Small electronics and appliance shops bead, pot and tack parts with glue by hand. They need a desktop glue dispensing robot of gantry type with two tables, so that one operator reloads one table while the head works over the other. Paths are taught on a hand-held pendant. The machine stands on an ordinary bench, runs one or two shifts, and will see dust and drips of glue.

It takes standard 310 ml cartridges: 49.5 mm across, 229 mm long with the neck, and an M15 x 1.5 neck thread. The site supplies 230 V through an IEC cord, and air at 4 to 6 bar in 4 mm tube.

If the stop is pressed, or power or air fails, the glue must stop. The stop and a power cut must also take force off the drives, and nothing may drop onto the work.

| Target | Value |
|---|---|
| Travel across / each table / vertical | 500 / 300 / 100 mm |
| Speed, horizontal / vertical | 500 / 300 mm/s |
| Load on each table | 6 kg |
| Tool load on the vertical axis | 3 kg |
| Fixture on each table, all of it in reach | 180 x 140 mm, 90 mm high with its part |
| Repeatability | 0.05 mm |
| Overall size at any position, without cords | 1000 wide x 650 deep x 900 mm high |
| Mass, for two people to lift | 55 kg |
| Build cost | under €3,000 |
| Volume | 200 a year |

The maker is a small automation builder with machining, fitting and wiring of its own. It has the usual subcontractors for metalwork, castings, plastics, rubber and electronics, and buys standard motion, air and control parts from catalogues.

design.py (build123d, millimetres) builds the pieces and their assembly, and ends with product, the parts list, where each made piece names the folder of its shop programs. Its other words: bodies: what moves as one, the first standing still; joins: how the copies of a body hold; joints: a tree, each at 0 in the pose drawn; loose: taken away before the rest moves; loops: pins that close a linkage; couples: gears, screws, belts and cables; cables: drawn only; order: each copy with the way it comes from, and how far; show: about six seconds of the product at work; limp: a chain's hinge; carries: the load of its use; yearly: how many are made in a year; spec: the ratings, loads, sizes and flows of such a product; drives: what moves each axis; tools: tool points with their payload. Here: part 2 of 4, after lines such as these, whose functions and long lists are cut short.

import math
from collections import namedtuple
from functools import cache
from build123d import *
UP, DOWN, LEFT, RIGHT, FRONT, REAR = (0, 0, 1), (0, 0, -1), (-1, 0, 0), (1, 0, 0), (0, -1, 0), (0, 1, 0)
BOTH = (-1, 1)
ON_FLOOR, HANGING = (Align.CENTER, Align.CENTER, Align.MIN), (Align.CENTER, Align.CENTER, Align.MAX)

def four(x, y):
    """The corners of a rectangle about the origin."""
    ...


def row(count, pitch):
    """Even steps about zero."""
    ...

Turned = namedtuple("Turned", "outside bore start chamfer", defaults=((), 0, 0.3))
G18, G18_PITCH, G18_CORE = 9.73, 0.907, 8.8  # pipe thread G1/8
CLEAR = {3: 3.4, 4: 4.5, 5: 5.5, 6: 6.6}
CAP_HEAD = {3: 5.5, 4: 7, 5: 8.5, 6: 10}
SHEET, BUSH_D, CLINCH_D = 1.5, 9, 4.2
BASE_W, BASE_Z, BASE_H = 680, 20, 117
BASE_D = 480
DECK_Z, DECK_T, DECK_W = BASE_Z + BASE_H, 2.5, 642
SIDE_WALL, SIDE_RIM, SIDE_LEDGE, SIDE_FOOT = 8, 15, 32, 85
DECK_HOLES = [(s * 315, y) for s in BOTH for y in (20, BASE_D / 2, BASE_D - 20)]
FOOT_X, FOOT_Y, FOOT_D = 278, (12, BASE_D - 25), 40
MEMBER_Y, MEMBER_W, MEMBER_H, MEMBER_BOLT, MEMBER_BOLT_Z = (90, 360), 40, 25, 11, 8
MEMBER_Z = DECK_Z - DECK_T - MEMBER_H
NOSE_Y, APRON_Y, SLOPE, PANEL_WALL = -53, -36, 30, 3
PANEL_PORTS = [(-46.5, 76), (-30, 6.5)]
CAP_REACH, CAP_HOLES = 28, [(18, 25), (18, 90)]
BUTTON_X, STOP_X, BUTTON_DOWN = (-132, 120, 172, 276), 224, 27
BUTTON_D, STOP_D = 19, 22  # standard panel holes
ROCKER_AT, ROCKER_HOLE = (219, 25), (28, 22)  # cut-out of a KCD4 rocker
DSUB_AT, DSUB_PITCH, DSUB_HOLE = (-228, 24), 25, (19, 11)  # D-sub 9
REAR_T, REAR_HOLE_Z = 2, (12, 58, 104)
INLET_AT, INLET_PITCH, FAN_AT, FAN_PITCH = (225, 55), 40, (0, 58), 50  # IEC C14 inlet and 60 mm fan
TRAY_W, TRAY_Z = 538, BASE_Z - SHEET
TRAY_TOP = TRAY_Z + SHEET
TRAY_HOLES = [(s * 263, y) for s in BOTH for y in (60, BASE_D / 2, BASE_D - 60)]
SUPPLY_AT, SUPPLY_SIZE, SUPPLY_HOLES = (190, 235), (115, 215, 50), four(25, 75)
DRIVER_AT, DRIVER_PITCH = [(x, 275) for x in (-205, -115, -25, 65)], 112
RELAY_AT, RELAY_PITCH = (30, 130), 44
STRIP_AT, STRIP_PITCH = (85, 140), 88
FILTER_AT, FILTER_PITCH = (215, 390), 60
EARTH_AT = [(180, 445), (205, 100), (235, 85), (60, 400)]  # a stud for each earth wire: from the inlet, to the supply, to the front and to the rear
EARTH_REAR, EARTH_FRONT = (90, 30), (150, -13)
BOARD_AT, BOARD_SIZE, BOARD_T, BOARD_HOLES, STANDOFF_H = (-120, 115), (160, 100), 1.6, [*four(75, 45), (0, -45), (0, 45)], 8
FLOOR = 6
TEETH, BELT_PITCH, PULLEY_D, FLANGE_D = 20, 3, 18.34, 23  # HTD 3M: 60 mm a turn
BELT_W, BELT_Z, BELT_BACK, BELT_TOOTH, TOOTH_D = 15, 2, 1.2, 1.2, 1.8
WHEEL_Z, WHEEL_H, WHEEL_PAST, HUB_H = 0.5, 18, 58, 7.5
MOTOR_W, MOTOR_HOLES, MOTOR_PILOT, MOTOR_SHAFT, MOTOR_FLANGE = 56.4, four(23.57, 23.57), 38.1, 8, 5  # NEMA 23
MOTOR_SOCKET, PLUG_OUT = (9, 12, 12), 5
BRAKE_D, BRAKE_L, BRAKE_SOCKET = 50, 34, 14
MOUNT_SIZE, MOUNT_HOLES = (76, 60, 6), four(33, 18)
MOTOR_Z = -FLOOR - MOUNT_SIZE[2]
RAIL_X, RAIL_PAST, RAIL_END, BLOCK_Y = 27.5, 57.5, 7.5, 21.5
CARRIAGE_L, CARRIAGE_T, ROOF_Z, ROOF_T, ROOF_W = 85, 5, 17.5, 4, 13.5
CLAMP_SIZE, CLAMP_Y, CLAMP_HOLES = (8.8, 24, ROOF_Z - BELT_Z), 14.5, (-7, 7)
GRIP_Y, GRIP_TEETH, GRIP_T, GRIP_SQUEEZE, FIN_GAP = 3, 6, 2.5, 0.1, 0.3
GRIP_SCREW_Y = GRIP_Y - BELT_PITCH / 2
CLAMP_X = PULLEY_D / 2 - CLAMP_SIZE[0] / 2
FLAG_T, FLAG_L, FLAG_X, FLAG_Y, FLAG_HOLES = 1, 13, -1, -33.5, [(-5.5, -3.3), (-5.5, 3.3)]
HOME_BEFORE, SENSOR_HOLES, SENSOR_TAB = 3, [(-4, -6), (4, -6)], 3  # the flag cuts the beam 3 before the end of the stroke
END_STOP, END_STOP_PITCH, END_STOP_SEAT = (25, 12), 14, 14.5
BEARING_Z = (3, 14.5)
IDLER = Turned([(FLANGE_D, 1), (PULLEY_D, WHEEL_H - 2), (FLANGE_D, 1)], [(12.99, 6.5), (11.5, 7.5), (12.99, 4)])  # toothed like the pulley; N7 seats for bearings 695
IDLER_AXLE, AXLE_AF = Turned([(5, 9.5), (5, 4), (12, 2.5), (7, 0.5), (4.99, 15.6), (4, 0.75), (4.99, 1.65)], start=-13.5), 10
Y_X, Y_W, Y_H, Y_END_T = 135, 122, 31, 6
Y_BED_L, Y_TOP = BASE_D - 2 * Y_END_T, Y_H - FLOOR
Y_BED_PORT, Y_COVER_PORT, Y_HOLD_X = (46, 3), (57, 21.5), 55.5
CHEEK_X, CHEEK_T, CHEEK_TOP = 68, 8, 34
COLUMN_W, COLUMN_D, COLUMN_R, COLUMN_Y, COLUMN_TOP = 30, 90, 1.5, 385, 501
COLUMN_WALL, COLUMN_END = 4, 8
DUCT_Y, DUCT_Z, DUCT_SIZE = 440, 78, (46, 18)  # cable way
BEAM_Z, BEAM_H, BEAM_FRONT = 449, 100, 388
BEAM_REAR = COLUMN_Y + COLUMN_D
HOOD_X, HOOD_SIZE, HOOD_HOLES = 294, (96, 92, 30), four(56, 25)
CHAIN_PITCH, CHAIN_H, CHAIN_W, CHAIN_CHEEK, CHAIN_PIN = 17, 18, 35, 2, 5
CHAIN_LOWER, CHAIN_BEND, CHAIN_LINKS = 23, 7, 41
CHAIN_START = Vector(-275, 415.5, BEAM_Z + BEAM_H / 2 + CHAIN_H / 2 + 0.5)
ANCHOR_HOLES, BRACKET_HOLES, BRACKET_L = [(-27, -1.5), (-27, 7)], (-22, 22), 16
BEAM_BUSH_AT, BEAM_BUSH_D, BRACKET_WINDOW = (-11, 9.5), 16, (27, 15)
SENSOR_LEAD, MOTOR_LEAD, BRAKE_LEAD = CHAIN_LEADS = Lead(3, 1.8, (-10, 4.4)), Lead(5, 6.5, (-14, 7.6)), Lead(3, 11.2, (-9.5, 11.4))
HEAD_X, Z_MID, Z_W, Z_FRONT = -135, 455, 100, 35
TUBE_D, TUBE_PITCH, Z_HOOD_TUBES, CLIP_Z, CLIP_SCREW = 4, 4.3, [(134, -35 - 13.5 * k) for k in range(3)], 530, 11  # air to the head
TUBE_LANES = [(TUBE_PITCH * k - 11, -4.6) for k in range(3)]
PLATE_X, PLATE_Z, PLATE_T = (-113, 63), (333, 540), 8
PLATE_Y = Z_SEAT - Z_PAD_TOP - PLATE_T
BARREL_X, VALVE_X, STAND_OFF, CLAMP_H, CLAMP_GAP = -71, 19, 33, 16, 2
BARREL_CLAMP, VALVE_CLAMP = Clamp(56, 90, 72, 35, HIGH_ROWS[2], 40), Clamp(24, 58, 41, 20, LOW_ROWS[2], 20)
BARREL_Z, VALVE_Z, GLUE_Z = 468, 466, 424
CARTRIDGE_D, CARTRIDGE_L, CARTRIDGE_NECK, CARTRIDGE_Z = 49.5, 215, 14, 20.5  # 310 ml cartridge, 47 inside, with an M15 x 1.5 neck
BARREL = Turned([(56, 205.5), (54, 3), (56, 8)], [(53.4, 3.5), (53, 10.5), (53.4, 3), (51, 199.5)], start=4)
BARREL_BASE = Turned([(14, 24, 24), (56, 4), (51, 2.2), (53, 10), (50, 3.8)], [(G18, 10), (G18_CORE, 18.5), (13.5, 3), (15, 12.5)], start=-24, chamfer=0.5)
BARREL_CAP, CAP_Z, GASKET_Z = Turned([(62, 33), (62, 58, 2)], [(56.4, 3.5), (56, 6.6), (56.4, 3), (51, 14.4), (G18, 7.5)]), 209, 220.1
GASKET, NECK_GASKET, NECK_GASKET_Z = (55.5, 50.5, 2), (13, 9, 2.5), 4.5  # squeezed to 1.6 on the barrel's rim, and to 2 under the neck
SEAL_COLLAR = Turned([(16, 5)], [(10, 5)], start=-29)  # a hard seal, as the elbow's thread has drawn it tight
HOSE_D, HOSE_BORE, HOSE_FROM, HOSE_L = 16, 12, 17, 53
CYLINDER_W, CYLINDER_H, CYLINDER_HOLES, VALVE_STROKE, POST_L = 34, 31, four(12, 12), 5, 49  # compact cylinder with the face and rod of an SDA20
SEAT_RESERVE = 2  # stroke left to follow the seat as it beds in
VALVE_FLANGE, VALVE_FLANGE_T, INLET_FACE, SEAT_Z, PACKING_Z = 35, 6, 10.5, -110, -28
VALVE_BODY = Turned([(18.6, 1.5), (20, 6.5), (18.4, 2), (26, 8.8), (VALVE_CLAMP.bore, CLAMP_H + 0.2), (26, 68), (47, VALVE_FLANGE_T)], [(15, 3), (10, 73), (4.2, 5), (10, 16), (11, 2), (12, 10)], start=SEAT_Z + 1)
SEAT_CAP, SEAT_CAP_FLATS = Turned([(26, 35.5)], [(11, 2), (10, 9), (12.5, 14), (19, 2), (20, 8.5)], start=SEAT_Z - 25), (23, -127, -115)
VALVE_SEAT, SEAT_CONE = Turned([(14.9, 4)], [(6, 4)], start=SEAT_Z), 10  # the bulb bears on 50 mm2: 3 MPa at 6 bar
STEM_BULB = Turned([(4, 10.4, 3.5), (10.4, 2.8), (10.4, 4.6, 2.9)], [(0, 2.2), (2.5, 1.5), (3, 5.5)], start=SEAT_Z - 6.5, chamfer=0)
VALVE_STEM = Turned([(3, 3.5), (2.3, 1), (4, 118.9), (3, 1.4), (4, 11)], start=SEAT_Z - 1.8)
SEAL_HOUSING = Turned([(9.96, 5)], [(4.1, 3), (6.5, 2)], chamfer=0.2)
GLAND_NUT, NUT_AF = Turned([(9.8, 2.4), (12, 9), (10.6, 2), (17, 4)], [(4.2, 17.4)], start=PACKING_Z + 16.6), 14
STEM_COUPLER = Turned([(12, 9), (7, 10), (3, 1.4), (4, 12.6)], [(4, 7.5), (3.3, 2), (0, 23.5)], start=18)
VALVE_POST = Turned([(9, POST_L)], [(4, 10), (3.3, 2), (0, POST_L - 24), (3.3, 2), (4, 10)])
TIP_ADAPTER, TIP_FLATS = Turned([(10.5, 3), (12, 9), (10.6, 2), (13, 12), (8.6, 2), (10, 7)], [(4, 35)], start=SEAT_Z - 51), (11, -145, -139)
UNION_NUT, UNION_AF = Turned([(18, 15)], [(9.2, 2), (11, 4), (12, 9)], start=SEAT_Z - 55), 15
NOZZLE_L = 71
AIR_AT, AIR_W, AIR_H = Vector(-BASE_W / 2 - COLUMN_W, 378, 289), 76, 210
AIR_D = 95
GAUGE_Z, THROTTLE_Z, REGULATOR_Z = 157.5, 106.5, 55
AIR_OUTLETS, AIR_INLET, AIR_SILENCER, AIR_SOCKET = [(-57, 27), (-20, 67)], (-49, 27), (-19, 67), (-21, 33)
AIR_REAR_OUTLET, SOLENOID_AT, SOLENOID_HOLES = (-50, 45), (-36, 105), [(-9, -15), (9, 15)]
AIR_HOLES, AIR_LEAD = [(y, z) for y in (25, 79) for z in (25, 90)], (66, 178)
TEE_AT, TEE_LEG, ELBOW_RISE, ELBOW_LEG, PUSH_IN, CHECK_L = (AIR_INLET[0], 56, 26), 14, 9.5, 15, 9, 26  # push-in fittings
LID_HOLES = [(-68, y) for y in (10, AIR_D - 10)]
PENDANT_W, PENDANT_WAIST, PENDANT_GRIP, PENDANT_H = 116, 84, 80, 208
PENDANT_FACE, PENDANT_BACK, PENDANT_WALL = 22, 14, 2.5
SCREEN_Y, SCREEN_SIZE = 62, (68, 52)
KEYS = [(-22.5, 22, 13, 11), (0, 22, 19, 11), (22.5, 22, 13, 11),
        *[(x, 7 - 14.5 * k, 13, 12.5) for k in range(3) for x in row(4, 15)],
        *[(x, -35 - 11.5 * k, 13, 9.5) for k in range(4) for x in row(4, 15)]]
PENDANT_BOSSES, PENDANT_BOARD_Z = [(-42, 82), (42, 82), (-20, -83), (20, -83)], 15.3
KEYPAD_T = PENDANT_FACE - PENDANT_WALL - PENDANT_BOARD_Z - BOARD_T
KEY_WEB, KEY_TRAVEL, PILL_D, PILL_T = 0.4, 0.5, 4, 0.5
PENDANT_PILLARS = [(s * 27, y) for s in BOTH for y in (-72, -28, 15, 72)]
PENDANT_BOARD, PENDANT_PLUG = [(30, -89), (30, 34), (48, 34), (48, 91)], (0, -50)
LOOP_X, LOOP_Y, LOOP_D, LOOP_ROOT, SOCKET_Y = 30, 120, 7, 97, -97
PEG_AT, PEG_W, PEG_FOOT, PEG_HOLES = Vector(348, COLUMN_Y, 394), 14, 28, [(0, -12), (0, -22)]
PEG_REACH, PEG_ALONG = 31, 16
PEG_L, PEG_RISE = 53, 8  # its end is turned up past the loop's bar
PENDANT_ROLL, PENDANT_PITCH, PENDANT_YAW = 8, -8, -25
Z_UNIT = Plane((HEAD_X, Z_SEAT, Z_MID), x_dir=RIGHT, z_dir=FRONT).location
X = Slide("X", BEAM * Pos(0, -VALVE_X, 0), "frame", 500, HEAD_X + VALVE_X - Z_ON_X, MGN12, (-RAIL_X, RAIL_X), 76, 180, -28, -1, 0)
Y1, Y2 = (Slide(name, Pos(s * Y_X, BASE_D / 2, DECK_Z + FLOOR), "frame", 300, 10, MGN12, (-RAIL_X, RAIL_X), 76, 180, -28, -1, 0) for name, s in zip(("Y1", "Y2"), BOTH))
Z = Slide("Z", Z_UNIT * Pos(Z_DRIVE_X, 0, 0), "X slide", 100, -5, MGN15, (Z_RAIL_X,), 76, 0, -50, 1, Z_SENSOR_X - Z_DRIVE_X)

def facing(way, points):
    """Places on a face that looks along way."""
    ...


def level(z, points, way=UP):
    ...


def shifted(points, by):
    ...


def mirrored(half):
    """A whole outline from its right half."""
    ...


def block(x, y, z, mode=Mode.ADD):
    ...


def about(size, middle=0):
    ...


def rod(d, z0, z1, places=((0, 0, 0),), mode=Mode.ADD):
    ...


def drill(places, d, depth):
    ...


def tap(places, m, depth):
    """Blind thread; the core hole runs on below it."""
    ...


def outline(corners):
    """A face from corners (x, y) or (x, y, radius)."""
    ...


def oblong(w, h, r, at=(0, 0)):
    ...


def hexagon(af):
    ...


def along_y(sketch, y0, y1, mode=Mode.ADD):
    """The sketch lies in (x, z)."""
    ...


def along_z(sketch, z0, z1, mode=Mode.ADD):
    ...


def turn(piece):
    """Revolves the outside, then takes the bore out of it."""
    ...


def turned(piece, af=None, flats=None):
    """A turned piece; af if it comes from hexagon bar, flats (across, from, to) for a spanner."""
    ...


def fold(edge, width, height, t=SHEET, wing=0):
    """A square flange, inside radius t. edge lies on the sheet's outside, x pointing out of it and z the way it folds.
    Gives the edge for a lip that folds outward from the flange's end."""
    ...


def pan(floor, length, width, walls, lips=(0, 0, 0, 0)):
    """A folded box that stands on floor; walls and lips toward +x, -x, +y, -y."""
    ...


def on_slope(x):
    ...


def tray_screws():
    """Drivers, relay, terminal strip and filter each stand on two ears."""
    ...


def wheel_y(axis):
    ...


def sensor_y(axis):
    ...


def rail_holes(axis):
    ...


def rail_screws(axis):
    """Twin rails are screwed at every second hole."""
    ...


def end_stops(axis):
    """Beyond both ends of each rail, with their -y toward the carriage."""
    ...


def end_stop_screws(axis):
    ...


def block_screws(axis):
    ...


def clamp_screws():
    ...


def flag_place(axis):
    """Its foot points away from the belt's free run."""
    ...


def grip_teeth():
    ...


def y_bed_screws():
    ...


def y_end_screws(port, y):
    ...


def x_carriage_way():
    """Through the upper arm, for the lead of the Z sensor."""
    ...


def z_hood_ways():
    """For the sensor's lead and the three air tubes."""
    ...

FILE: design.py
def clamp_half(clamp, depth, sunk=0):
    """Half of a split clamp, about the axis of what it grips; the gap lets the screws draw it tight."""
    with BuildPart() as part:
        block(about(clamp.width), (CLAMP_GAP / 2, depth), about(CLAMP_H))
        rod(clamp.bore, *about(CLAMP_H), mode=Mode.SUBTRACT)
        screws = facing(REAR, [(x, depth, 0) for x in about(clamp.pitch)])
        drill(screws, CLEAR[5], depth)
        if sunk:
            drill(screws, CAP_HEAD[5] + 1, sunk)
        else:  # a saddle has its own screws from behind the tool plate
            tap(facing(REAR, [(x, depth, 0) for x in about(clamp.foot)]), 4, 9)
    return part.part


def make_barrel_saddle():
    return clamp_half(BARREL_CLAMP, STAND_OFF)


def make_barrel_clamp():
    return clamp_half(BARREL_CLAMP, BARREL_CLAMP.front, 5)


def make_valve_saddle():
    return clamp_half(VALVE_CLAMP, STAND_OFF)


def make_valve_clamp():
    return clamp_half(VALVE_CLAMP, VALVE_CLAMP.front, 5)


def make_barrel():
    return turned(BARREL)


def make_barrel_base():
    return turned(BARREL_BASE)


def make_barrel_cap():
    return turned(BARREL_CAP)


def make_cap_gasket():
    return tube(*GASKET)


def make_neck_gasket():
    return tube(*NECK_GASKET)


def make_seal_collar():
    return turned(SEAL_COLLAR)


def make_valve_body():
    with BuildPart() as part:
        turn(VALVE_BODY)
        block(about(VALVE_FLANGE), about(VALVE_FLANGE), (SEAT_Z, 0), Mode.INTERSECT)
        drill(level(0, CYLINDER_HOLES), CLEAR[4], VALVE_FLANGE_T)
        inlet = facing(LEFT, [(-INLET_FACE, 0, GLUE_Z - VALVE_Z)])
        rod(16, 0, 5, inlet, Mode.SUBTRACT)
        tap(inlet, G18, 7)
    return part.part


def make_seat_cap():
    return turned(SEAT_CAP, flats=SEAT_CAP_FLATS)


def make_valve_seat():
    bore = VALVE_SEAT.bore[0][0]
    with BuildPart() as part:
        turn(VALVE_SEAT)
        with Locations((0, 0, SEAT_Z)):
            Cone(SEAT_CONE / 2, bore / 2, (SEAT_CONE - bore) / 2, align=ON_FLOOR, mode=Mode.SUBTRACT)
    return part.part


def make_stem_bulb():
    return turned(STEM_BULB)


def make_valve_stem():
    return turned(VALVE_STEM)


def make_seal_housing():
    return turned(SEAL_HOUSING)


def make_gland_nut():
    return turned(GLAND_NUT, NUT_AF)


def make_stem_coupler():
    return turned(STEM_COUPLER, AXLE_AF)


def make_valve_post():
    return turned(VALVE_POST)


def make_tip_adapter():
    return turned(TIP_ADAPTER, flats=TIP_FLATS)


def make_union_nut():
    return turned(UNION_NUT, UNION_AF)


# ======== Air box
def air_front(z):
    return Plane((-AIR_W / 2, 0, z), x_dir=RIGHT, z_dir=FRONT).location


def air_ports():
    """Holes for M12 bulkheads: two outlets on top, the inlet, the barrel's outlet, silencer, socket and throttle."""
    return [*level(AIR_H, AIR_OUTLETS), *level(0, [AIR_INLET], DOWN), *facing(REAR, [(AIR_REAR_OUTLET[0], AIR_D, AIR_REAR_OUTLET[1])]),
            *level(0, [AIR_SILENCER, AIR_SOCKET], DOWN), air_front(THROTTLE_Z)]


def lid_screws():
    return level(AIR_H, LID_HOLES) + level(0, LID_HOLES, DOWN)


def solenoid_screws():
    return facing(REAR, [(x, AIR_D, z) for x, z in shifted(SOLENOID_HOLES, SOLENOID_AT)])


def make_air_box():
    with BuildPart() as part:
        pan(Plane((0, AIR_D / 2, AIR_H / 2), x_dir=FRONT, z_dir=LEFT), AIR_D, AIR_H, [AIR_W] * 4)
        drill([air_front(GAUGE_Z)], 42.4, SHEET)
        drill([air_front(REGULATOR_Z)], 30.4, SHEET)
        drill(air_ports() + facing(RIGHT, [(0, *AIR_LEAD)]), 12.4, SHEET)
        drill(lid_screws() + solenoid_screws(), 3.6, SHEET)
        drill(facing(RIGHT, [(0, y, z) for y, z in AIR_HOLES]), CLEAR[4], SHEET)
    return part.part


def make_air_box_lid():
    with BuildPart() as part:
        pan(Plane((-AIR_W, AIR_D / 2, AIR_H / 2), x_dir=REAR, z_dir=RIGHT), AIR_D + 2 * SHEET - 0.8, AIR_H - 2 * SHEET, (0, 0, 13, 13))
        along_z(oblong(23, 25, 2, AIR_OUTLETS[0]), AIR_H - 2 * SHEET, AIR_H, Mode.SUBTRACT)
        drill(lid_screws(), CLINCH_D, 2 * SHEET)
    return part.part


# ======== Pendant
def pendant_section(z, side, end):
    """The outline at height z, drawn in by side and end."""
    top, waist, grip, h = PENDANT_W / 2 - side, PENDANT_WAIST / 2 - side, PENDANT_GRIP / 2 - side, PENDANT_H / 2 - end
    half = [(grip, 5 - h, 5), (waist, 2 + side / 4, 40), (top, 28 + side / 4, 25), (top, h - 5, 5)]
    return Plane.XY.offset(z) * outline([(0, -h - 1, 100), *half, (0, h + 1, 200), *mirrored(half)[len(half):]])


def pendant_shell(height):
    """Half of the case, from the parting to height, with the seats of loop and socket."""
    way, w = math.copysign(1, height), PENDANT_WALL
    loft([pendant_section(height * f, side, end) for f, side, end in ((0, 0, 0), (0.6, 2, 0.6), (1, 7, 2.5))])
    loft([pendant_section((height - way * w) * f, side + w, end + w) for f, side, end in ((0, 0, 0), (0.6, 1.7, 0.5), (1, 5.8, 2))], mode=Mode.SUBTRACT)
    for s in BOTH:
        block(about(15, s * LOOP_X), (LOOP_ROOT, LOOP_ROOT + 3.5), (0, way * 7))
    rod(LOOP_D + 0.4, 0, 12, facing(REAR, [(s * LOOP_X, LOOP_ROOT, 0) for s in BOTH]), Mode.SUBTRACT)
    block(about(41), (SOCKET_Y - 4, SOCKET_Y + 3), (0, way * 10.5))
    for x, y, z in ((35, (-12, -2.6), 17), (30.6, (-3, 0), 10), (31.6, (-1.2, 0.2), 13.1), (19.4, (0, 4), 11.4)):
        block(about(x), (SOCKET_Y + y[0], SOCKET_Y + y[1]), about(z), Mode.SUBTRACT)


def make_pendant_front():
    inside = PENDANT_FACE - PENDANT_WALL
    with BuildPart() as part:
        pendant_shell(PENDANT_FACE)
        rod(7, 0, inside + 1, PENDANT_BOSSES)
        rod(9, PENDANT_BOARD_Z + BOARD_T, inside + 1, PENDANT_BOSSES)
        drill(level(0, PENDANT_BOSSES, DOWN), 2.3, 9)
        loft([Plane.XY.offset(z) * oblong(SCREEN_SIZE[0] + wider, SCREEN_SIZE[1] + wider, 1.5, (0, SCREEN_Y)) for z, wider in ((inside, 0), (PENDANT_FACE, 3))], mode=Mode.SUBTRACT)
        for x, y, w, h in KEYS:
            along_z(oblong(w + 0.6, h + 0.6, 2.3, (x, y)), inside, PENDANT_FACE, Mode.SUBTRACT)
    return part.part


def make_pendant_back():
    with BuildPart() as part:
        pendant_shell(-PENDANT_BACK)
        rod(10, 1 - PENDANT_BACK, 0, PENDANT_BOSSES)
        rod(5, 1 - PENDANT_BACK, PENDANT_BOARD_Z, PENDANT_PILLARS)
        drill(level(-PENDANT_BACK, PENDANT_BOSSES, DOWN), 3.3, PENDANT_BACK)
        drill(level(-PENDANT_BACK, PENDANT_BOSSES, DOWN), 6.5, PENDANT_BACK - PENDANT_WALL)
    return part.part


def make_pendant_loop():
    with BuildPart() as part:
        with BuildLine():
            FilletPolyline((-LOOP_X, LOOP_ROOT), (-LOOP_X, LOOP_Y), (LOOP_X, LOOP_Y), (LOOP_X, LOOP_ROOT), radius=9)
        with BuildSketch(Plane((-LOOP_X, LOOP_ROOT, 0), z_dir=REAR)):
            Circle(LOOP_D / 2)
        sweep()
        for s in BOTH:
            block(about(12, s * LOOP_X), (LOOP_ROOT - 4, LOOP_ROOT), about(10))
    return part.part


def make_keypad():
    """A silicone mat; each key hangs on a thin web, with a carbon pill moulded in over its contact on the board."""
    t = KEYPAD_T
    with BuildPart() as part:
        along_z(oblong(62, 107, 2, (0, -23.5)), 0, t)
        for x, y, w, h in KEYS:
            along_z(oblong(w, h, 2, (x, y)), t, t + PENDANT_WALL + 0.5)
            along_z(oblong(w + 1.2, h + 1.2, 2.6, (x, y)), 0, t - KEY_WEB, Mode.SUBTRACT)
        rod(PILL_D + 2, KEY_TRAVEL, t, [key[:2] for key in KEYS])
        rod(PILL_D, KEY_TRAVEL, KEY_TRAVEL + PILL_T, [key[:2] for key in KEYS], Mode.SUBTRACT)
    return part.part


def make_pendant_board():
    with BuildPart() as part:
        along_z(outline(mirrored(PENDANT_BOARD)), 0, BOARD_T)
        drill(level(BOARD_T, PENDANT_BOSSES), 7.4, BOARD_T)
    return part.part


def make_motion_board():
    with BuildPart() as part:
        Box(*BOARD_SIZE, BOARD_T, align=ON_FLOOR)
        drill(level(BOARD_T, BOARD_HOLES), 3.2, BOARD_T)
    return part.part


def make_pendant_peg():
    """A hook of sheet: z out of the column, y up from the top of its arm."""
    root, tip = 2 * SHEET, PEG_L - 2 * SHEET
    with BuildPart() as part:
        block(about(PEG_W), (-SHEET, 0), (root, tip))
        fold(Plane((0, -SHEET, tip), x_dir=UP, z_dir=REAR), PEG_W, SHEET + PEG_RISE)
        fold(Plane((0, 0, root), x_dir=DOWN, z_dir=FRONT), PEG_W, PEG_FOOT)
        corners = part.edges().filter_by(Axis.Z).group_by(Axis.Y)
        fillet(corners[0] + corners[-1], 6)
        drill(level(SHEET, PEG_HOLES), CLEAR[4], SHEET)
    return part.part


# ======== Bought parts
def tube(d, bore, length, start=0):
    return turned(Turned([(d, length)], [(bore, length)], start, 0))


@cache
def screw(name):
    """A standard screw by its name; its origin is the face that bears on the work, or the top if it is countersunk or headless."""
    standard, size = name.split()
    m, length = (float(v) for v in size.lstrip("M").split("x"))
    head, top = {"ISO4762": ([(CAP_HEAD.get(m), 0.9 * m), (CAP_HEAD.get(m), 0.9 * CAP_HEAD.get(m, 0), 0.1 * m)], m),
                 "ISO7380": ([(min(1.9 * m, 10.5), 0.08 * m), (min(1.9 * m, 10.5), 1.6 * m, 0.2 * m), (1.6 * m, 0.9 * m, 0.27 * m)], 0.55 * m),
                 "ISO10642": ([(m, 2.24 * m, 0.62 * m)], 0), "ISO4026": ([], 0), "TAPPING": ([(5.5, 1.4), (5.5, 3.6, 1)], 2.4)}[standard]
    shank = length + top - sum(step[-1] for step in head)
    with BuildPart() as part:
        turn(Turned([(0.76 * m, m, 0.12 * m), (m, shank - 0.12 * m), *head], (), -length, 0))
        along_z(hexagon(m * (0.8 if standard == "ISO4762" else 0.55)), top - 0.45 * m, top, Mode.SUBTRACT)
    return part.part


def nut(m, af, height):
    return turned(Turned([(af, 1.16 * af, 0.15 * height), (1.16 * af, 0.7 * height), (1.16 * af, af, 0.15 * height)], [(m, height)], 0, 0), af + 0.002)


def lock_nut(m, af, height, total):
    """With a nylon insert in its collar."""
    return turned(Turned([(af, 1.16 * af, 0.12 * height), (1.16 * af, 0.76 * height), (1.16 * af, af, 0.12 * height), (0.94 * af, 0.8 * af, total - height)], [(m, total)], 0, 0), af + 0.002)


def bush(d, bore, wall_t):
    """A grommet; its flange lies on z = 0."""
    return turned(Turned([(d, wall_t), (d + 3, SHEET)], [(bore, wall_t + SHEET)], -wall_t))


def make_duct_grommet():
    with BuildPart() as part:
        along_z(oblong(*DUCT_SIZE, 9), -COLUMN_WALL, 0)
        along_z(oblong(DUCT_SIZE[0] - 2, DUCT_SIZE[1] - 2, 8), -COLUMN_WALL, 0, Mode.SUBTRACT)
    return part.part


def make_beam_bush():
    """Slit, so that plugs pass before it goes in; its floor grips the three leads."""
    with BuildPart() as part:
        turn(Turned([(BEAM_BUSH_D, 11)], [(0, 4), (BEAM_BUSH_D - 1.5, 7)], -11, 0))
        for lead in CHAIN_LEADS:
            drill(level(0, [(lead.rises[0] - BEAM_BUSH_AT[0], lead.rises[1] - BEAM_BUSH_AT[1])]), lead.d, 11)
    return part.part


def make_strain_relief():
    """A slit insert in the chain's moving bracket, which grips leads and tubes."""
    with BuildPart() as part:
        block((BRACKET_L - 5, BRACKET_L), about(BRACKET_WINDOW[0]), about(BRACKET_WINDOW[1]))
        for lead in CHAIN_LEADS:
            drill(facing(RIGHT, [(BRACKET_L, lead.lane, 0)]), lead.d, 5)
        drill(facing(RIGHT, [(BRACKET_L, *lane) for lane in TUBE_LANES]), TUBE_D, 5)
    return part.part


def make_tube_clip():
    with BuildPart() as part:
        block((-8, CLIP_SCREW + 4), about(8), (0, 6))
        for x in row(3, TUBE_PITCH):
            along_y(oblong(TUBE_D, 8.4, TUBE_D, (x, 0)), -4, 4, Mode.SUBTRACT)
        drill(level(6, [(CLIP_SCREW, 0)]), CLEAR[3], 6)
    return part.part


def o_ring(bore, cord):
    with BuildPart() as part:
        Torus((bore + cord) / 2, cord / 2)
    return part.part


def make_e_clip():
    with BuildPart() as part:
        turn(Turned([(9, 0.7)], [(4, 0.7)], 0, 0))
        block((0, 5), about(3.3), (0, 0.7), Mode.SUBTRACT)
    return part.part


def rail(axis):
    g, length = axis.guide, axis.travel + 2 * RAIL_PAST
    with BuildPart() as part:
        along_y(outline(mirrored([(g.width / 2, 0), (g.width / 2, g.height - 3.5), (g.width / 2 - 1, g.height - 2.5), (g.width / 2, g.height - 1.5), (g.width / 2, g.height)])), *about(length))
        holes = level(g.height, [(0, y) for y in rail_holes(axis)])
        drill(holes, 3.5, g.height)
        drill(holes, 6, g.height - g.seat)
    return part.part


def rail_block(g):
    x = g.width / 2 + 0.03
    with BuildPart() as part:
        block(about(g.block_w), about(g.block_l - 13), (g.block_z, g.top))
        block(about(g.block_w - 1), about(g.block_l), (g.block_z, g.top - 0.5))
        along_y(outline(mirrored([(x, 0), (x, g.height - 3.5), (x - 1, g.height - 2.5), (x, g.height - 1.5), (x, g.height + 0.05)])), *about(g.block_l), Mode.SUBTRACT)
        drill(level(g.top, g.holes), 3, g.tapped)
    return part.part


def socket_place(axis):
    """The mouth of the motor's socket."""
    return Plane(((MOTOR_W + MOTOR_SOCKET[0]) / 2, 0, axis.socket_z), x_dir=RIGHT, z_dir=REAR).location


def brake_socket():
    return Plane(((BRAKE_D + MOTOR_SOCKET[0]) / 2 - 0.5, MOTOR_SOCKET[2] / 2, -BRAKE_SOCKET), x_dir=RIGHT, z_dir=REAR).location


def plug_outline():
    """One corner is cut off as a key."""
    return outline([(-3, -4.5), (3, -4.5), (3, 3), (1.5, 4.5), (-3, 4.5)])


def socket(mouth):
    with Locations(mouth):
        Box(*MOTOR_SOCKET, align=HANGING)
    extrude(mouth * plug_outline(), -8, mode=Mode.SUBTRACT)


def make_motor_plug():
    with BuildPart() as part:
        along_z(plug_outline(), -8, 0)
        along_z(oblong(*MOTOR_SOCKET[:2], 1), 0, PLUG_OUT)
    return part.part


def make_z_brake():
    """On the motor's rear shaft; springs close it when its coil loses power."""
    with BuildPart() as part:
        turn(Turned([(BRAKE_D, BRAKE_L)], (), -BRAKE_L, 1))
        socket(brake_socket())
    return part.part


def motor(axis):
    length = axis.motor
    with BuildPart() as part:
        along_z(oblong(MOTOR_W, MOTOR_W, 4), -length, 0)
        for corner in four(MOTOR_W / 2, MOTOR_W / 2):
            along_z(oblong(19, 19, 4.5, corner), -length, -MOTOR_FLANGE, Mode.SUBTRACT)
        rod(MOTOR_PILOT, 0, 1.6)
        socket(socket_place(axis))
        drill(level(0, MOTOR_HOLES), 4.6, MOTOR_FLANGE)
        rod(MOTOR_SHAFT + 0.06, 3 - length, 1.6, mode=Mode.SUBTRACT)
        rod(36.4, 11.95 - length, -11.95, mode=Mode.SUBTRACT)
    return part.part


def rotor(length):
    with BuildPart() as part:
        turn(Turned([(MOTOR_SHAFT, 8), (36, length - 24), (MOTOR_SHAFT, 36)], (), 4 - length, 0.4))
        block((MOTOR_SHAFT / 2 - 0.5, MOTOR_SHAFT), about(MOTOR_SHAFT), (4, 24), Mode.SUBTRACT)
    return part.part


def pulley_screws():
    """One bears on the shaft's flat, the other square to it."""
    return facing(RIGHT, [(MOTOR_SHAFT / 2 + 4.5, 0, -HUB_H / 2)]) + facing(REAR, [(0, MOTOR_SHAFT / 2 + 5, -HUB_H / 2)])


def tooth_gaps():
    rod(1.9, 1, WHEEL_H - 1, PolarLocations(PULLEY_D / 2 - 0.3, TEETH).locations, Mode.SUBTRACT)


def make_pulley():
    with BuildPart() as part:
        turn(Turned([(18, HUB_H), *IDLER.outside], [(MOTOR_SHAFT, HUB_H + WHEEL_H)], -HUB_H))
        tooth_gaps()
        rod(4, -6, 1, pulley_screws(), Mode.SUBTRACT)
    return part.part


def make_idler():
    with BuildPart() as part:
        turn(IDLER)
        tooth_gaps()
    return part.part


def belt_teeth(roots):
    with BuildSketch() as sketch:
        with Locations(*roots):
            SlotOverall(2 * BELT_TOOTH - 0.1, TOOTH_D)
    return sketch.sketch


def belt(axis):
    """The teeth are drawn on the free run and on the clamped ends only"""
    with BuildPart() as part:
        for d, mode in ((PULLEY_D + 2 * BELT_BACK, Mode.ADD), (PULLEY_D, Mode.SUBTRACT)):
            along_z(oblong(d, d + 2 * wheel_y(axis), d), 0, BELT_W, mode)
        along_z(belt_teeth([(-PULLEY_D / 2, y) for y in row(int(2 * wheel_y(axis) - FLANGE_D / 2) // BELT_PITCH, BELT_PITCH)]), 0, BELT_W)
    return part.part


def make_belt_end():
    """The last of the belt, from the nose of its clamp on."""
    w, l, _ = CLAMP_SIZE
    middle = w / 2 - BELT_TOOTH - l / 2
    teeth = belt_teeth([Pos(-w / 2, y) for y in grip_teeth()] + under(Pos(0, middle), PolarLocations(w / 2, 4, 216, 108, endpoint=True).locations))
    with BuildPart() as part:
        for d, mode in ((w + 2 * BELT_BACK, Mode.ADD), (w, Mode.SUBTRACT)):
            along_z(oblong(d, d + 2 * l, d, (0, middle + l)), *about(BELT_W), mode)
        block((-w, w / 2), (-l, l / 2), about(BELT_W), Mode.INTERSECT)
        along_z(teeth, *about(BELT_W))
        drill(facing(LEFT, [(-w, GRIP_SCREW_Y, 0)]), CLEAR[4], w)
    return part.part


def make_home_sensor():
    with BuildPart() as part:
        block(about(13.4), (-3, 3), (0, 12))
        block(about(13.4), (-9, -3), (0, SENSOR_TAB))
        block(about(6), (-3, 3), (5, 12), Mode.SUBTRACT)
        drill(level(SENSOR_TAB, SENSOR_HOLES), 3.3, SENSOR_TAB)
        along_z(sensor_plug_outline(), 0, 4, Mode.SUBTRACT)
    return part.part


def sensor_plug_outline():
    return outline(mirrored([(2.3, -1.4), (2.3, 0.6), (1.5, 1.4)]))


def make_sensor_plug():
    """It passes the holes and grommets of its lead."""
    with BuildPart() as part:
        along_z(sensor_plug_outline(), -2, 4)
    return part.part


def chain_cheeks(x, outer):
    """A pair of cheeks about the pivot at x: the outer ones have eyes and reach forward, the inner ones have pins and reach back."""
    r, way = CHAIN_H / 2, 1 if outer else -1
    with BuildSketch() as cheek:
        add(outline([(x, -r), (x + way * 14, -r), (x + way * 12, r), (x, r)]))
        with Locations((x, 0)):
            Circle(r)
            if outer:
                Circle(CHAIN_PIN / 2 + 0.1, mode=Mode.SUBTRACT)
        with Locations((x + way * CHAIN_PITCH, 0)):
            Circle(r + 0.25, mode=Mode.SUBTRACT)
    middle = CHAIN_W / 2 - CHAIN_CHEEK / 2 - (0 if outer else CHAIN_CHEEK + 0.15)
    for s in BOTH:
        along_y(cheek.sketch, *about(CHAIN_CHEEK, s * middle))
        if not outer:
            rod(CHAIN_PIN, middle, CHAIN_W / 2 - 1.4, facing((0, s, 0), [(x, 0, 0)]))


def make_chain_link():
    with BuildPart() as part:
        for s in BOTH:
            block(about(4.4, CHAIN_PITCH / 2), about(CHAIN_W), (s * (CHAIN_H / 2 - 2), s * CHAIN_H / 2))
        chain_cheeks(0, True)
        chain_cheeks(CHAIN_PITCH, False)
    return part.part


def make_chain_anchor():
    sole = BEAM_Z + BEAM_H / 2 - CHAIN_START.Z
    with BuildPart() as part:
        along_y(outline([(-33, sole), (-9.5, sole), (-9.5, 2), (-31, 2, 2)]), *about(CHAIN_W - 4.3))
        block((-33, 0), about(CHAIN_W - 8.3), (sole + 3, 2), Mode.SUBTRACT)
        block((-19, 0), about(CHAIN_W - 8.3), (sole, 2), Mode.SUBTRACT)
        chain_cheeks(0, False)
        drill(level(sole + 3, ANCHOR_HOLES), CLEAR[3], 3)
    return part.part

def make_chain_bracket():
    with BuildPart() as part:
        block((BRACKET_L - 3, BRACKET_L), about(CHAIN_W + 17), about(CHAIN_H))
        for s in BOTH:
            block((6, BRACKET_L), about(CHAIN_CHEEK, s * (CHAIN_W - CHAIN_CHEEK) / 2), about(CHAIN_H))
        chain_cheeks(0, True)
        block((0, BRACKET_L), about(BRACKET_WINDOW[0]), about(BRACKET_WINDOW[1]), Mode.SUBTRACT)
        drill(facing(RIGHT, [(BRACKET_L, y, 0) for y in BRACKET_HOLES]), CLEAR[3], 3)
    return part.part


def make_cartridge():
    return turned(Turned([(13, 2), (15, CARTRIDGE_NECK - 2), (CARTRIDGE_D, CARTRIDGE_L)], [(10, CARTRIDGE_NECK + 2), (CARTRIDGE_D - 2.4, CARTRIDGE_L - 2)], -CARTRIDGE_NECK, 0))


def make_glue_elbow():
    out = facing(RIGHT, [(0, 0, 0)])
    with BuildPart() as part:
        along_y(outline([(-7, 15), (-7, -7, 6), (14, -7), (14, 7), (7, 7, 1), (7, 15)]), -7, 7)
        flanks = part.edges().group_by(Axis.Y)
        # The shoulder keeps the 14 mm sealing face of a G1/8 stud (ISO 1179)
        chamfer((flanks[0] + flanks[-1]).sort_by(Axis.Z)[:-2], 1.5)
        rod(G18, 15, 28)
        rod(HOSE_D + 1, 14, HOSE_FROM, out)
        rod(HOSE_BORE, HOSE_FROM, HOSE_FROM + 19, out)
        rod(6.5, -4, 28, mode=Mode.SUBTRACT)
        rod(6, 0, HOSE_FROM + 19, out, Mode.SUBTRACT)
    return part.part


def make_hose_clip():
    with BuildPart() as part:
        rod(HOSE_D + 2, -7, 7)
        block((HOSE_D / 2, HOSE_D / 2 + 7), about(12), about(9))
        rod(7, 0, 11, facing(REAR, [(HOSE_D / 2 + 4, 0, 0)]))
        rod(HOSE_D, -7, 7, mode=Mode.SUBTRACT)
    return part.part


def cylinder_ports():
    return [Plane((-CYLINDER_W / 2, 0, z), x_dir=FRONT, z_dir=LEFT).location for z in (10, 22)]


def make_air_cylinder():
    with BuildPart() as part:
        along_z(oblong(CYLINDER_W, CYLINDER_W, 2), 0, CYLINDER_H)
        for s in BOTH:
            along_z(oblong(6, 6, 1, (0, s * CYLINDER_W / 2)), 0, CYLINDER_H, Mode.SUBTRACT)
        drill(level(CYLINDER_H, CYLINDER_HOLES), 4.3, CYLINDER_H)
        drill(level(CYLINDER_H, CYLINDER_HOLES), 7.5, 4.5)
        rod(8.06, 0, 12, mode=Mode.SUBTRACT)
        rod(20, 17 - VALVE_STROKE, 21.5 + SEAT_RESERVE, mode=Mode.SUBTRACT)
        drill(cylinder_ports(), 5, 5)
    return part.part


def make_air_elbow():
    out = facing(RIGHT, [(0, 0, 16)])
    with BuildPart() as part:
        turn(Turned([(5, 4), (9, 7), (7.5, 9)], (), -4, 0))
        rod(10, -5, 15, out)
        rod(11.5, 15, 17, out)
        rod(4, 4, 17, out, Mode.SUBTRACT)
    return part.part


def port_elbow(steps, start, bore=()):
    """A compact push-in elbow; its leg points along x."""
    out = facing(RIGHT, [(0, 0, ELBOW_RISE)])
    with BuildPart() as part:
        turn(Turned(steps, bore, start, 0))
        rod(9, -4.5, ELBOW_LEG, out)
        rod(TUBE_D, ELBOW_LEG - PUSH_IN, ELBOW_LEG, out, Mode.SUBTRACT)
        rod(2.5, start, ELBOW_RISE + 1.5, mode=Mode.SUBTRACT)
        rod(2.4, 0, ELBOW_LEG, out, Mode.SUBTRACT)
    return part.part


def make_air_tee():
    """Its run lies along x, its branch along z."""
    legs = facing(RIGHT, [(0, 0, 0)]) + facing(LEFT, [(0, 0, 0)]) + facing(UP, [(0, 0, 0)])
    with BuildPart() as part:
        Box(10, 10, 10)
        rod(9, 0, TEE_LEG, legs)
        rod(TUBE_D, TEE_LEG - PUSH_IN, TEE_LEG, legs, Mode.SUBTRACT)
        rod(2.5, -TEE_LEG, TEE_LEG, legs[:1], Mode.SUBTRACT)
        rod(2.4, 0, TEE_LEG, legs[2:], Mode.SUBTRACT)
    return part.part


def make_gauge_dial():
    with BuildPart() as part:
        turn(Turned([(38, 1)], [(2, 1)], 2, 0))
        with Locations((0, 0, 3)), PolarLocations(15.5, 21, -45, 270, endpoint=True):
            Box(4, 0.5, 0.6, mode=Mode.SUBTRACT)
        with Locations((0, 0, 3)), PolarLocations(11, 15, -45, 270, endpoint=True):
            Box(2, 0.4, 0.6, mode=Mode.SUBTRACT)
        rod(3, 3, 3.5, [(x, -12.5) for x in about(7)])
    return part.part


def make_gauge_pointer():
    with BuildPart() as part:
        turn(Turned([(4, 1), (2, 1), (4, 1.5)], (), 1, 0))
        along_z(outline([(-9, -1.4), (15, -0.3), (15, 0.3), (-9, 1.4)]), 3.6, 4.2)
    return part.part


def regulator_ports():
    """Inlet on the left, outlet on the right, gauge on top; x is the way that each elbow points."""
    return [Plane((20 * x, 20 * y, -21), x_dir=leg, z_dir=(x, y, 0)).location for x, y, leg in ((-1, 0, DOWN), (1, 0, DOWN), (0, 1, (-4, 0, -3)))]


def solenoid_ports():
    """P, the exhaust of the rod side and that of the cap side; then the outlets to the cap side and the rod side."""
    return [Plane((13.5 * x, y, 9), x_dir=leg, z_dir=(x, 0, 0)).location for x, y, leg in ((-1, 0, FRONT), (-1, 14, UP), (-1, -14, UP), (1, -8, UP), (1, 8, REAR))]


def make_regulator():
    with BuildPart() as part:
        along_z(oblong(40, 40, 5), -42, -SHEET)
        turn(Turned([(30, 10 + SHEET), (28, 18), (28, 24, 2)], (), -SHEET, 0))
        rod(3, 13, 30, PolarLocations(14.6, 12).locations, Mode.SUBTRACT)
        drill(regulator_ports(), G18, 7)
    return part.part


def make_throttle():
    with BuildPart() as part:
        along_z(oblong(22, 22, 2), -34, -SHEET)
        turn(Turned([(12, 8 + SHEET), (6, 10)], (), -SHEET, 0))
        drill(level(-34, [(0, 0)], DOWN) + facing(RIGHT, [(11, 0, -20)]), TUBE_D, PUSH_IN)
    return part.part


def make_silencer():
    with BuildPart() as part:
        turn(Turned([(12, 12), (15, 29), (15, 13, 2)], (), -12, 0))
        with Locations((0, 0, 9), (0, 0, 20)), PolarLocations(7.5, 8):
            Box(2, 2, 9, mode=Mode.SUBTRACT)
    return part.part


def make_solenoid_valve():
    with BuildPart() as part:
        block(about(27), (-28, 28), (0, 18))
        block(about(22), (28, 58), (1, 19))
        block(about(18), (40, 58), (19, 36))
        drill(level(0, SOLENOID_HOLES, DOWN), 3, 5.5)
        drill(solenoid_ports(), 5, 5)
    return part.part


def make_stop_button():
    with BuildPart() as part:
        revolve((Plane.XZ * outline([(0, -38), (10, -38), (10, -14), (STOP_D / 2, -14), (STOP_D / 2, 0), (14, 0), (14, 6), (10, 7), (10, 11),
                                     (16, 12, 1), (16, 21, 3), (0, 23)])).faces(), Axis.Z)
    return part.part


def make_rocker_frame():
    w, h = ROCKER_HOLE
    with BuildPart() as part:
        along_z(oblong(33, 26, 1.5), 0, 2.5)
        along_z(oblong(w - 0.2, h - 0.2, 2), -22, 0)
        for s in BOTH:
            along_y(outline([(s * (w / 2 - 0.2), -PANEL_WALL), (s * (w / 2 + 0.5), -PANEL_WALL), (s * (w / 2 - 0.2), -10)]), -4, 4)
        block(about(23), about(17), (-2, 2.5), Mode.SUBTRACT)
    return part.part


def make_rocker():
    with BuildPart() as part:
        along_y(outline([(-11.5, -2), (11.5, -2), (11.5, 3), (0, 4, 20), (-10.5, 8, 1)]), *about(17))
    return part.part


def d_shell():
    return outline(mirrored([(7.4, -4, 2), (8.8, 4, 2)]))


def dsub_posts():
    return [(x, 0) for x in about(DSUB_PITCH)]


def make_dsub_socket():
    with BuildPart() as part:
        along_z(oblong(31, 12.5, 1), 0, 1)
        along_z(oblong(DSUB_HOLE[0] - 0.6, DSUB_HOLE[1] - 0.6, 2), -6, 0)
        along_z(d_shell(), 1, 7)
        rod(5, 1, 10, dsub_posts())
        rod(3, 0, 10, dsub_posts(), Mode.SUBTRACT)
    return part.part


def make_dsub_plug():
    with BuildPart() as part:
        along_z(oblong(34, 16, 3), 3, 13)
        loft([Plane.XY.offset(z) * oblong(w, h, 3) for z, w, h in ((13, 18, 15), (24, 18, 14), (28, 10, 10))], ruled=True)
        turn(Turned([(7.4, 0.8), (9, 0.9), (6.8, 0.8), (8.2, 0.9), (6.2, 0.7), (7.4, 0.9)], (), 28, 0))
        along_z(d_shell(), 3, 7, Mode.SUBTRACT)
        rod(5.4, 3, 10, dsub_posts(), Mode.SUBTRACT)
        rod(3.3, 10, 13, dsub_posts(), Mode.SUBTRACT)
    return part.part


def eared(size, pitch, ear_w):
    """A unit that stands on two ears."""
    along_z(oblong(*size[:2], 1.5), 0, size[2])
    along_z(oblong(ear_w, pitch + 7, 2), 0, 2)
    drill(level(2, [(0, y) for y in about(pitch)]), 3.6, 2)


def make_stepper_driver():
    with BuildPart() as part:
        eared((75.5, 103, 34), DRIVER_PITCH, 75.5)
        block((25, 38), about(103), (14, 34), Mode.SUBTRACT)
        for y in (-35, 0, 30):  # signal, supply and motor plugs
            block((27, 37), about(22, y), (14, 24))
        for x in row(7, 8):
            block(about(4, x - 6), about(103), (26, 34), Mode.SUBTRACT)
    return part.part


def make_power_supply():
    w, l, h = SUPPLY_SIZE
    with BuildPart() as part:
        Box(w, l, h, align=ON_FLOOR)
        block(about(w - 3), (-l / 2, 18 - l / 2), (6, h), Mode.SUBTRACT)
        drill(level(h, [(20, 55)]), 56, 1)
        drill(level(0, SUPPLY_HOLES, DOWN), 4, 6)
    return part.part


def make_relay():
    with BuildPart() as part:
        eared((28, 33, 28), RELAY_PITCH, 14)
    return part.part


def make_terminal_strip():
    with BuildPart() as part:
        eared((22, 78, 12), STRIP_PITCH, 22)
        for y in row(7, 12):
            block(about(22), about(1.5, y), (12, 17))
    return part.part


def make_mains_filter():
    with BuildPart() as part:
        eared((45, 50, 26), FILTER_PITCH, 16)
    return part.part


def make_filter_terminal():
    with BuildPart() as part:
        along_z(oblong(28, 10, 2), 0, 7)
    return part.part


def make_supply_terminals():
    w, l, _ = SUPPLY_SIZE
    with BuildPart() as part:
        block(about(w - 28), (2 - l / 2, 17 - l / 2), (6, 16))
        for x in row(10, 9.5):
            block(about(1.2, x), (2 - l / 2, 17 - l / 2), (16, 22))
    return part.part


def make_mains_inlet():
    with BuildPart() as part:
        along_z(oblong(49, 36, 6), 0, 3)
        along_z(oblong(27.4, 31.4, 2), -22, 0)
        along_z(outline(mirrored([(12, -3), (12, 8), (7, 13)])), -14, 3, Mode.SUBTRACT)
        block(about(22), (-14, -6), (3, 4))
        drill(level(3, [(x, 0) for x in about(INLET_PITCH)]), CLEAR[3], 3)
    return part.part


def make_fan():
    with BuildPart() as part:
        along_z(oblong(60, 60, 4), 0, 15)
        rod(57, 0, 15, mode=Mode.SUBTRACT)
        rod(26, 1, 15)
        with Locations((0, 0, 14)), PolarLocations(20.5, 4):
            Box(18, 3, 2)
        with Locations((0, 0, 7)), PolarLocations(19.5, 7):
            Box(15, 12, 1, rotation=(40, 0, 0))
        drill(level(15, four(FAN_PITCH / 2, FAN_PITCH / 2)), CLEAR[4], 15)
    return part.part


def make_display():
    with BuildPart() as part:
        along_z(oblong(SCREEN_SIZE[0] + 6, SCREEN_SIZE[1] + 5, 0.5), 0, KEYPAD_T - 0.4)
    return part.part


def make_earth_lug():
    with BuildPart() as part:
        along_z(oblong(22, 9, 5, (6.5, 0)), 0, 1)
        rod(5, 1, 6, [(13, 0)])
        drill(level(1, [(0, 0)]), 4.3, 1)
    return part.part


# ======== Where everything stands
def chain_angles(x=0.0):
    """How each link lies when the head has moved x."""
    def wound(s):
        inside = min(max(s, 0), CHAIN_BEND)
        return inside ** 2 / (2 * CHAIN_BEND) + max(s - CHAIN_BEND, 0)

    first = CHAIN_LOWER + x / (2 * CHAIN_PITCH)
    return [180 * (wound(k + 1 - first) - wound(k - first)) for k in range(CHAIN_LINKS)]


def chain_hinges(x=0.0):
    angles = chain_angles(x)
    return [b - a for a, b in zip([0, *angles], angles)]


def chain_pivots():
    pivots = [CHAIN_START]
    for angle in chain_angles():
        pivots.append(pivots[-1] + Vector(CHAIN_PITCH, 0, 0).rotate(Axis.Y, -angle))
    return pivots


def under(frame, places, lift=0):
    return [frame * place * Pos(0, 0, lift) for place in places]


def wall(at, way):
    """On an upright panel: x to the right as one looks at it, y up."""
    return Plane(at, x_dir=Vector(UP).cross(Vector(way)), z_dir=way).location


def carriage(axis):
    return axis.frame * Pos(0, axis.now, 0)


def motor_place(axis):
    return axis.frame * Pos(0, wheel_y(axis), MOTOR_Z) * Rot(0, 0, axis.lead_turn)


def kind(axis, piece):
    """Z has a motor with a brake, and blocks and end stops of its own size; rails and belts differ in length."""
    return f"{axis.name[0]} {piece}" if piece in ("rail", "belt") or axis is Z else piece.capitalize()


def drive_places(axis):
    """The pieces of one axis by what carries them: bed, carriage, motor shaft and idler."""
    bed, slide, g, shaft = axis.frame, carriage(axis), axis.guide, motor_place(axis)
    pulley, idler, sensor = bed * Pos(0, wheel_y(axis), 0), bed * Pos(0, -wheel_y(axis), 0), bed * Pos(axis.sensor_x, sensor_y(axis), 0)
    hub, flag = shaft * Pos(0, 0, WHEEL_Z - MOTOR_Z), slide * flag_place(axis)
    stops, washers = under(bed, end_stops(axis)), level(MOTOR_Z, MOUNT_HOLES, DOWN)
    grip_x = CLAMP_X - CLAMP_SIZE[0] / 2 - BELT_BACK + GRIP_SQUEEZE
    grips = [Plane((grip_x, s * (CLAMP_Y + GRIP_SCREW_Y), BELT_Z + BELT_W / 2), x_dir=UP, z_dir=LEFT).location for s in BOTH]
    bearings = [idler * Pos(0, 0, z) for z in BEARING_Z]
    return {
        axis.on: {
            kind(axis, "rail"): [bed * Pos(x, 0, 0) for x in axis.rails], kind(axis, "rail screw"): under(bed, level(g.seat, [(x, y) for x in axis.rails for y in rail_screws(axis)])),
            kind(axis, "end stop"): stops, "End stop screw": under(bed, level(END_STOP_SEAT, end_stop_screws(axis))),
            "Buffer": [stop * wall((0, -END_STOP[1] / 2, g.buffer_z), FRONT) for stop in stops],
            "Motor plug": [shaft * socket_place(axis)], "Sensor plug": [sensor],
            kind(axis, "stepper motor"): [shaft], "Motor screw": under(shaft, level(-MOTOR_FLANGE, MOTOR_HOLES, DOWN)),
            "Motor mount": [pulley * Pos(0, 0, MOTOR_Z)], "Mount washer": under(pulley, washers), "Mount screw": under(pulley, washers, 0.8),
            "Idler axle": [idler], "Axle nut": under(idler, level(-FLOOR, [(0, 0)], DOWN)),
            "Bearing inner ring": bearings, "Idler spacer": [idler * Pos(0, 0, BEARING_Z[0] + 4)], "E-clip": [idler * Pos(0, 0, BEARING_Z[1] + 4.12)],
            kind(axis, "belt"): [bed * Pos(0, 0, BELT_Z)], "Home sensor": [sensor], "Sensor screw": under(sensor, level(SENSOR_TAB, SENSOR_HOLES))},
        f"{axis.name} slide": {
            kind(axis, "rail block"): [slide * Pos(x, s * BLOCK_Y, 0) for x in axis.rails for s in BOTH],
            "Block screw": under(slide, level(g.top + CARRIAGE_T, block_screws(axis))),
            "Belt clamp": [slide * Pos(CLAMP_X, s * CLAMP_Y, BELT_Z) * Rot(0, 0, 90 - 90 * s) for s in BOTH], "Belt clamp screw": under(slide, level(ROOF_Z + ROOF_T, clamp_screws())),
            "Belt end": [slide * Pos(CLAMP_X, s * CLAMP_Y, BELT_Z + BELT_W / 2) * Rot(90 - 90 * s, 0, 0) for s in BOTH],
            "Belt plate": under(slide, grips), "Belt plate screw": under(slide, grips, GRIP_T),
            "Home flag": [flag], "Flag screw": under(flag, level(-FLAG_T, FLAG_HOLES, DOWN))},
        f"{axis.name} motor": {kind(axis, "stepper rotor"): [shaft], "Pulley": [hub], "Pulley set screw": under(hub, pulley_screws())},
        f"{axis.name} idler": {"Idler": [idler * Pos(0, 0, WHEEL_Z)], "Bearing outer ring": bearings},
    }


def pendant_place():
    """Its loop lies on the peg's right edge."""
    lean = Rot(0, PENDANT_ROLL, 0) * Rot(PENDANT_PITCH, 0, 0) * Rot(0, 0, PENDANT_YAW) * Rot(90, 0, 0)
    touch = Plane(lean).x_dir.cross(Vector(REAR)).normalized() * LOOP_D / 2
    return Pos(PEG_AT + (PEG_W / 2, -PEG_REACH, 0) + touch) * lean * Pos(-PEG_ALONG, -LOOP_Y, 0)


BASE, TRAY, AIR, PENDANT = Pos(0, 0, BASE_Z), Pos(0, 0, TRAY_TOP), Pos(AIR_AT), pendant_place()
BOARD, SUPPLY = Pos(*BOARD_AT, TRAY_Z + STANDOFF_H), TRAY * Pos(*SUPPLY_AT)
ROCKER = wall((ROCKER_AT[0], APRON_Y, BASE_Z + ROCKER_AT[1]), FRONT)
INLET = wall((INLET_AT[0], BASE_D + REAR_T, BASE_Z + INLET_AT[1]), REAR)
FAN = wall((FAN_AT[0], BASE_D - 15, BASE_Z + FAN_AT[1]), REAR)
STOP = BASE * on_slope(STOP_X)
SOCKETS = [wall((DSUB_AT[0], APRON_Y, BASE_Z + DSUB_AT[1]), FRONT), PENDANT * wall((0, SOCKET_Y, 0), FRONT)]
COLUMNS = [Pos(s * (BASE_W + COLUMN_W) / 2, COLUMN_Y + COLUMN_D / 2, 0) for s in BOTH]
X_HOOD = Plane((HOOD_X, BEAM_REAR, BEAM_Z), x_dir=RIGHT, z_dir=REAR).location
BRACKET = Pos(chain_pivots()[-1]) * Rot(0, 180, 0)
PLATE = wall((HEAD_X, PLATE_Y, PLATE_Z[0]), FRONT)
BARREL_AT, VALVE_AT = (Pos(HEAD_X + x, PLATE_Y - STAND_OFF, z) for x, z in ((BARREL_X, BARREL_Z), (VALVE_X, VALVE_Z)))
BARREL_GRIP, VALVE_GRIP = BARREL_AT * Pos(0, 0, BARREL_CLAMP.z - BARREL_Z), VALVE_AT * Pos(0, 0, VALVE_CLAMP.z - VALVE_Z)
ELBOW, CYLINDER = BARREL_AT * Pos(0, 0, GLUE_Z - BARREL_Z), VALVE_AT * Pos(0, 0, POST_L)
HOSE = ELBOW * Rot(0, 90, 0) * Pos(0, 0, HOSE_FROM)
NOZZLE = VALVE_AT * Pos(0, 0, TIP_ADAPTER.start - NOZZLE_L)
CAP_TOP = BARREL_AT * Pos(0, 0, CAP_Z + sum(step[-1] for step in BARREL_CAP.outside))
GAUGE, THROTTLE, REGULATOR = (AIR * air_front(z) for z in (GAUGE_Z, THROTTLE_Z, REGULATOR_Z))
SOLENOID = AIR * wall((SOLENOID_AT[0], AIR_D - SHEET, SOLENOID_AT[1]), FRONT)
PORTS = under(AIR, air_ports())
REGULATOR_PORTS, SOLENOID_PORTS = under(REGULATOR, regulator_ports()), under(SOLENOID, solenoid_ports())
GAUGE_PORT = GAUGE * Plane((0, 0, -34), x_dir=LEFT, z_dir=DOWN).location
TEE = AIR * Plane(TEE_AT, x_dir=REAR, z_dir=(-AIR_W / 2 - 20 - ELBOW_RISE - TEE_AT[0], 0, REGULATOR_Z - TEE_AT[2])).location
CHECK = SOLENOID_PORTS[0] * Plane((26, 0, 16), z_dir=RIGHT).location
BRAKE, PEG = motor_place(Z) * Pos(0, 0, -Z.motor), wall(PEG_AT, FRONT)
EARTHS = [*[(TRAY * Pos(*at), SHEET) for at in EARTH_AT], (wall((EARTH_REAR[0], BASE_D, BASE_Z + EARTH_REAR[1]), FRONT), REAR_T), (BASE * Pos(*EARTH_FRONT, PANEL_WALL), PANEL_WALL)]
TUBE_CLIP = wall((HEAD_X + BARREL_X, PLATE_Y + PLATE_T, CLIP_Z), REAR)
FEET = [Pos(s * FOOT_X, y, 0) for s in BOTH for y in FOOT_Y]

PLACES = {
    "Cross member": [Pos(0, y, MEMBER_Z) for y in MEMBER_Y],
    "Member bolt": [p for s in BOTH for p in facing((s, 0, 0), [(s * BASE_W / 2, y + t * MEMBER_BOLT, MEMBER_Z + MEMBER_BOLT_Z) for y in MEMBER_Y for t in BOTH])],
    "End cap": [wall((x, 0, BASE_Z), RIGHT) for x in (-BASE_W / 2 - SHEET, BASE_W / 2)],
    "End cap screw": [p for s in BOTH for p in facing((s, 0, 0), [(s * (BASE_W / 2 + SHEET), y, BASE_Z + z) for y, z in PANEL_PORTS + CAP_HOLES])],
    "Rear panel screw": facing(REAR, [(s * (BASE_W - SIDE_WALL) / 2, BASE_D + REAR_T, BASE_Z + z) for s in BOTH for z in REAR_HOLE_Z]),
    "Deck screw": level(DECK_Z, DECK_HOLES),
    "Tray screw": level(TRAY_Z, TRAY_HOLES, DOWN), "Tray nut": level(TRAY_Z, tray_screws(), DOWN),
    "Earth screw": [at * Pos(0, 0, -t) * Rot(180, 0, 0) for at, t in EARTHS], "Earth washer": [at for at, _ in EARTHS],
    "Earth lug": [at * Pos(0, 0, 0.5) for at, _ in EARTHS], "Earth nut": [at * Pos(0, 0, 1.5) for at, _ in EARTHS],
    "Foot": FEET, "Foot pad": FEET, "Foot nut": [foot * Pos(0, 0, BASE_Z - 4) for foot in FEET],
    "Stepper driver": [TRAY * Pos(*at) for at in DRIVER_AT],
    "Unit screw": level(TRAY_TOP + 2, tray_screws()),
    "Supply screw": level(TRAY_Z, shifted(SUPPLY_HOLES, SUPPLY_AT), DOWN),
    "Standoff": level(TRAY_Z, shifted(BOARD_HOLES, BOARD_AT)),
    "Board screw": under(BOARD, level(BOARD_T, BOARD_HOLES)),
    "Filter terminal": [TRAY * Pos(*FILTER_AT) * Pos(0, s * 18, 26) for s in BOTH],
    "Cable bush": [*level(DECK_Z - DECK_T, [(s * Y_X, BASE_D / 2 + sensor_y(Y1)) for s in BOTH], DOWN), *under(Z_UNIT, z_hood_ways())],
    "Column bush": under(AIR, facing(LEFT, [(0, *AIR_LEAD)])), "Carriage bush": under(carriage(X), x_carriage_way()),
    "Beam bush": [Pos(CHAIN_START.X, CHAIN_START.Y, BEAM_Z + BEAM_H / 2) * Pos(*BEAM_BUSH_AT)],
    "Duct grommet": [wall((x - BASE_W / 2, DUCT_Y, z), RIGHT) for x, z in ((SIDE_WALL, DUCT_Z), (0, DUCT_Z), (0, BEAM_Z))],
    "Fan screw": under(FAN, level(15 + REAR_T, four(FAN_PITCH / 2, FAN_PITCH / 2))),
    "Fan nut": under(FAN, level(0, four(FAN_PITCH / 2, FAN_PITCH / 2), DOWN)),
    "Inlet screw": under(INLET, level(3, [(x, 0) for x in about(INLET_PITCH)])),
    "Inlet nut": [INLET * Pos(x, 0, -REAR_T) * Rot(180, 0, 30) for x in about(INLET_PITCH)],
    "Push button": [BASE * on_slope(x) for x in BUTTON_X],
    "Button nut": [BASE * on_slope(x) * Pos(0, 0, -PANEL_WALL - 3) for x in BUTTON_X],
    "D-sub socket": SOCKETS, "D-sub plug": SOCKETS,
    "Thumb screw": [p for socket in SOCKETS for p in under(socket, level(13, dsub_posts()))],
    "Socket screw": under(SOCKETS[0], level(-PANEL_WALL, dsub_posts(), DOWN)),
    "Ferrite": facing((0.9, -0.4, -0.17), [(-148, -125, 13)]) + facing((1, -0.3, 0), [(342, 319, DECK_Z + 11.5)]),
    "Y bed": [axis.frame for axis in (Y1, Y2)], "Y cover": [axis.frame for axis in (Y1, Y2)],
    "Y carriage": [carriage(axis) for axis in (Y1, Y2)],
    "Y end plate": [axis.frame * wall((0, s * Y_BED_L / 2, 0), (0, s, 0)) for axis in (Y1, Y2) for s in BOTH],
    "Y bed screw": [p for axis in (Y1, Y2) for p in under(axis.frame, y_bed_screws())],
    "Y end screw": [p for axis in (Y1, Y2) for p in under(axis.frame, y_end_screws(Y_BED_PORT, BASE_D / 2))],
    "Y cover screw": [p for axis in (Y1, Y2) for p in under(axis.frame, y_end_screws(Y_COVER_PORT, BASE_D / 2))],
    "Table": [carriage(axis) * Pos(0, 0, CHEEK_TOP) for axis in (Y1, Y2)],
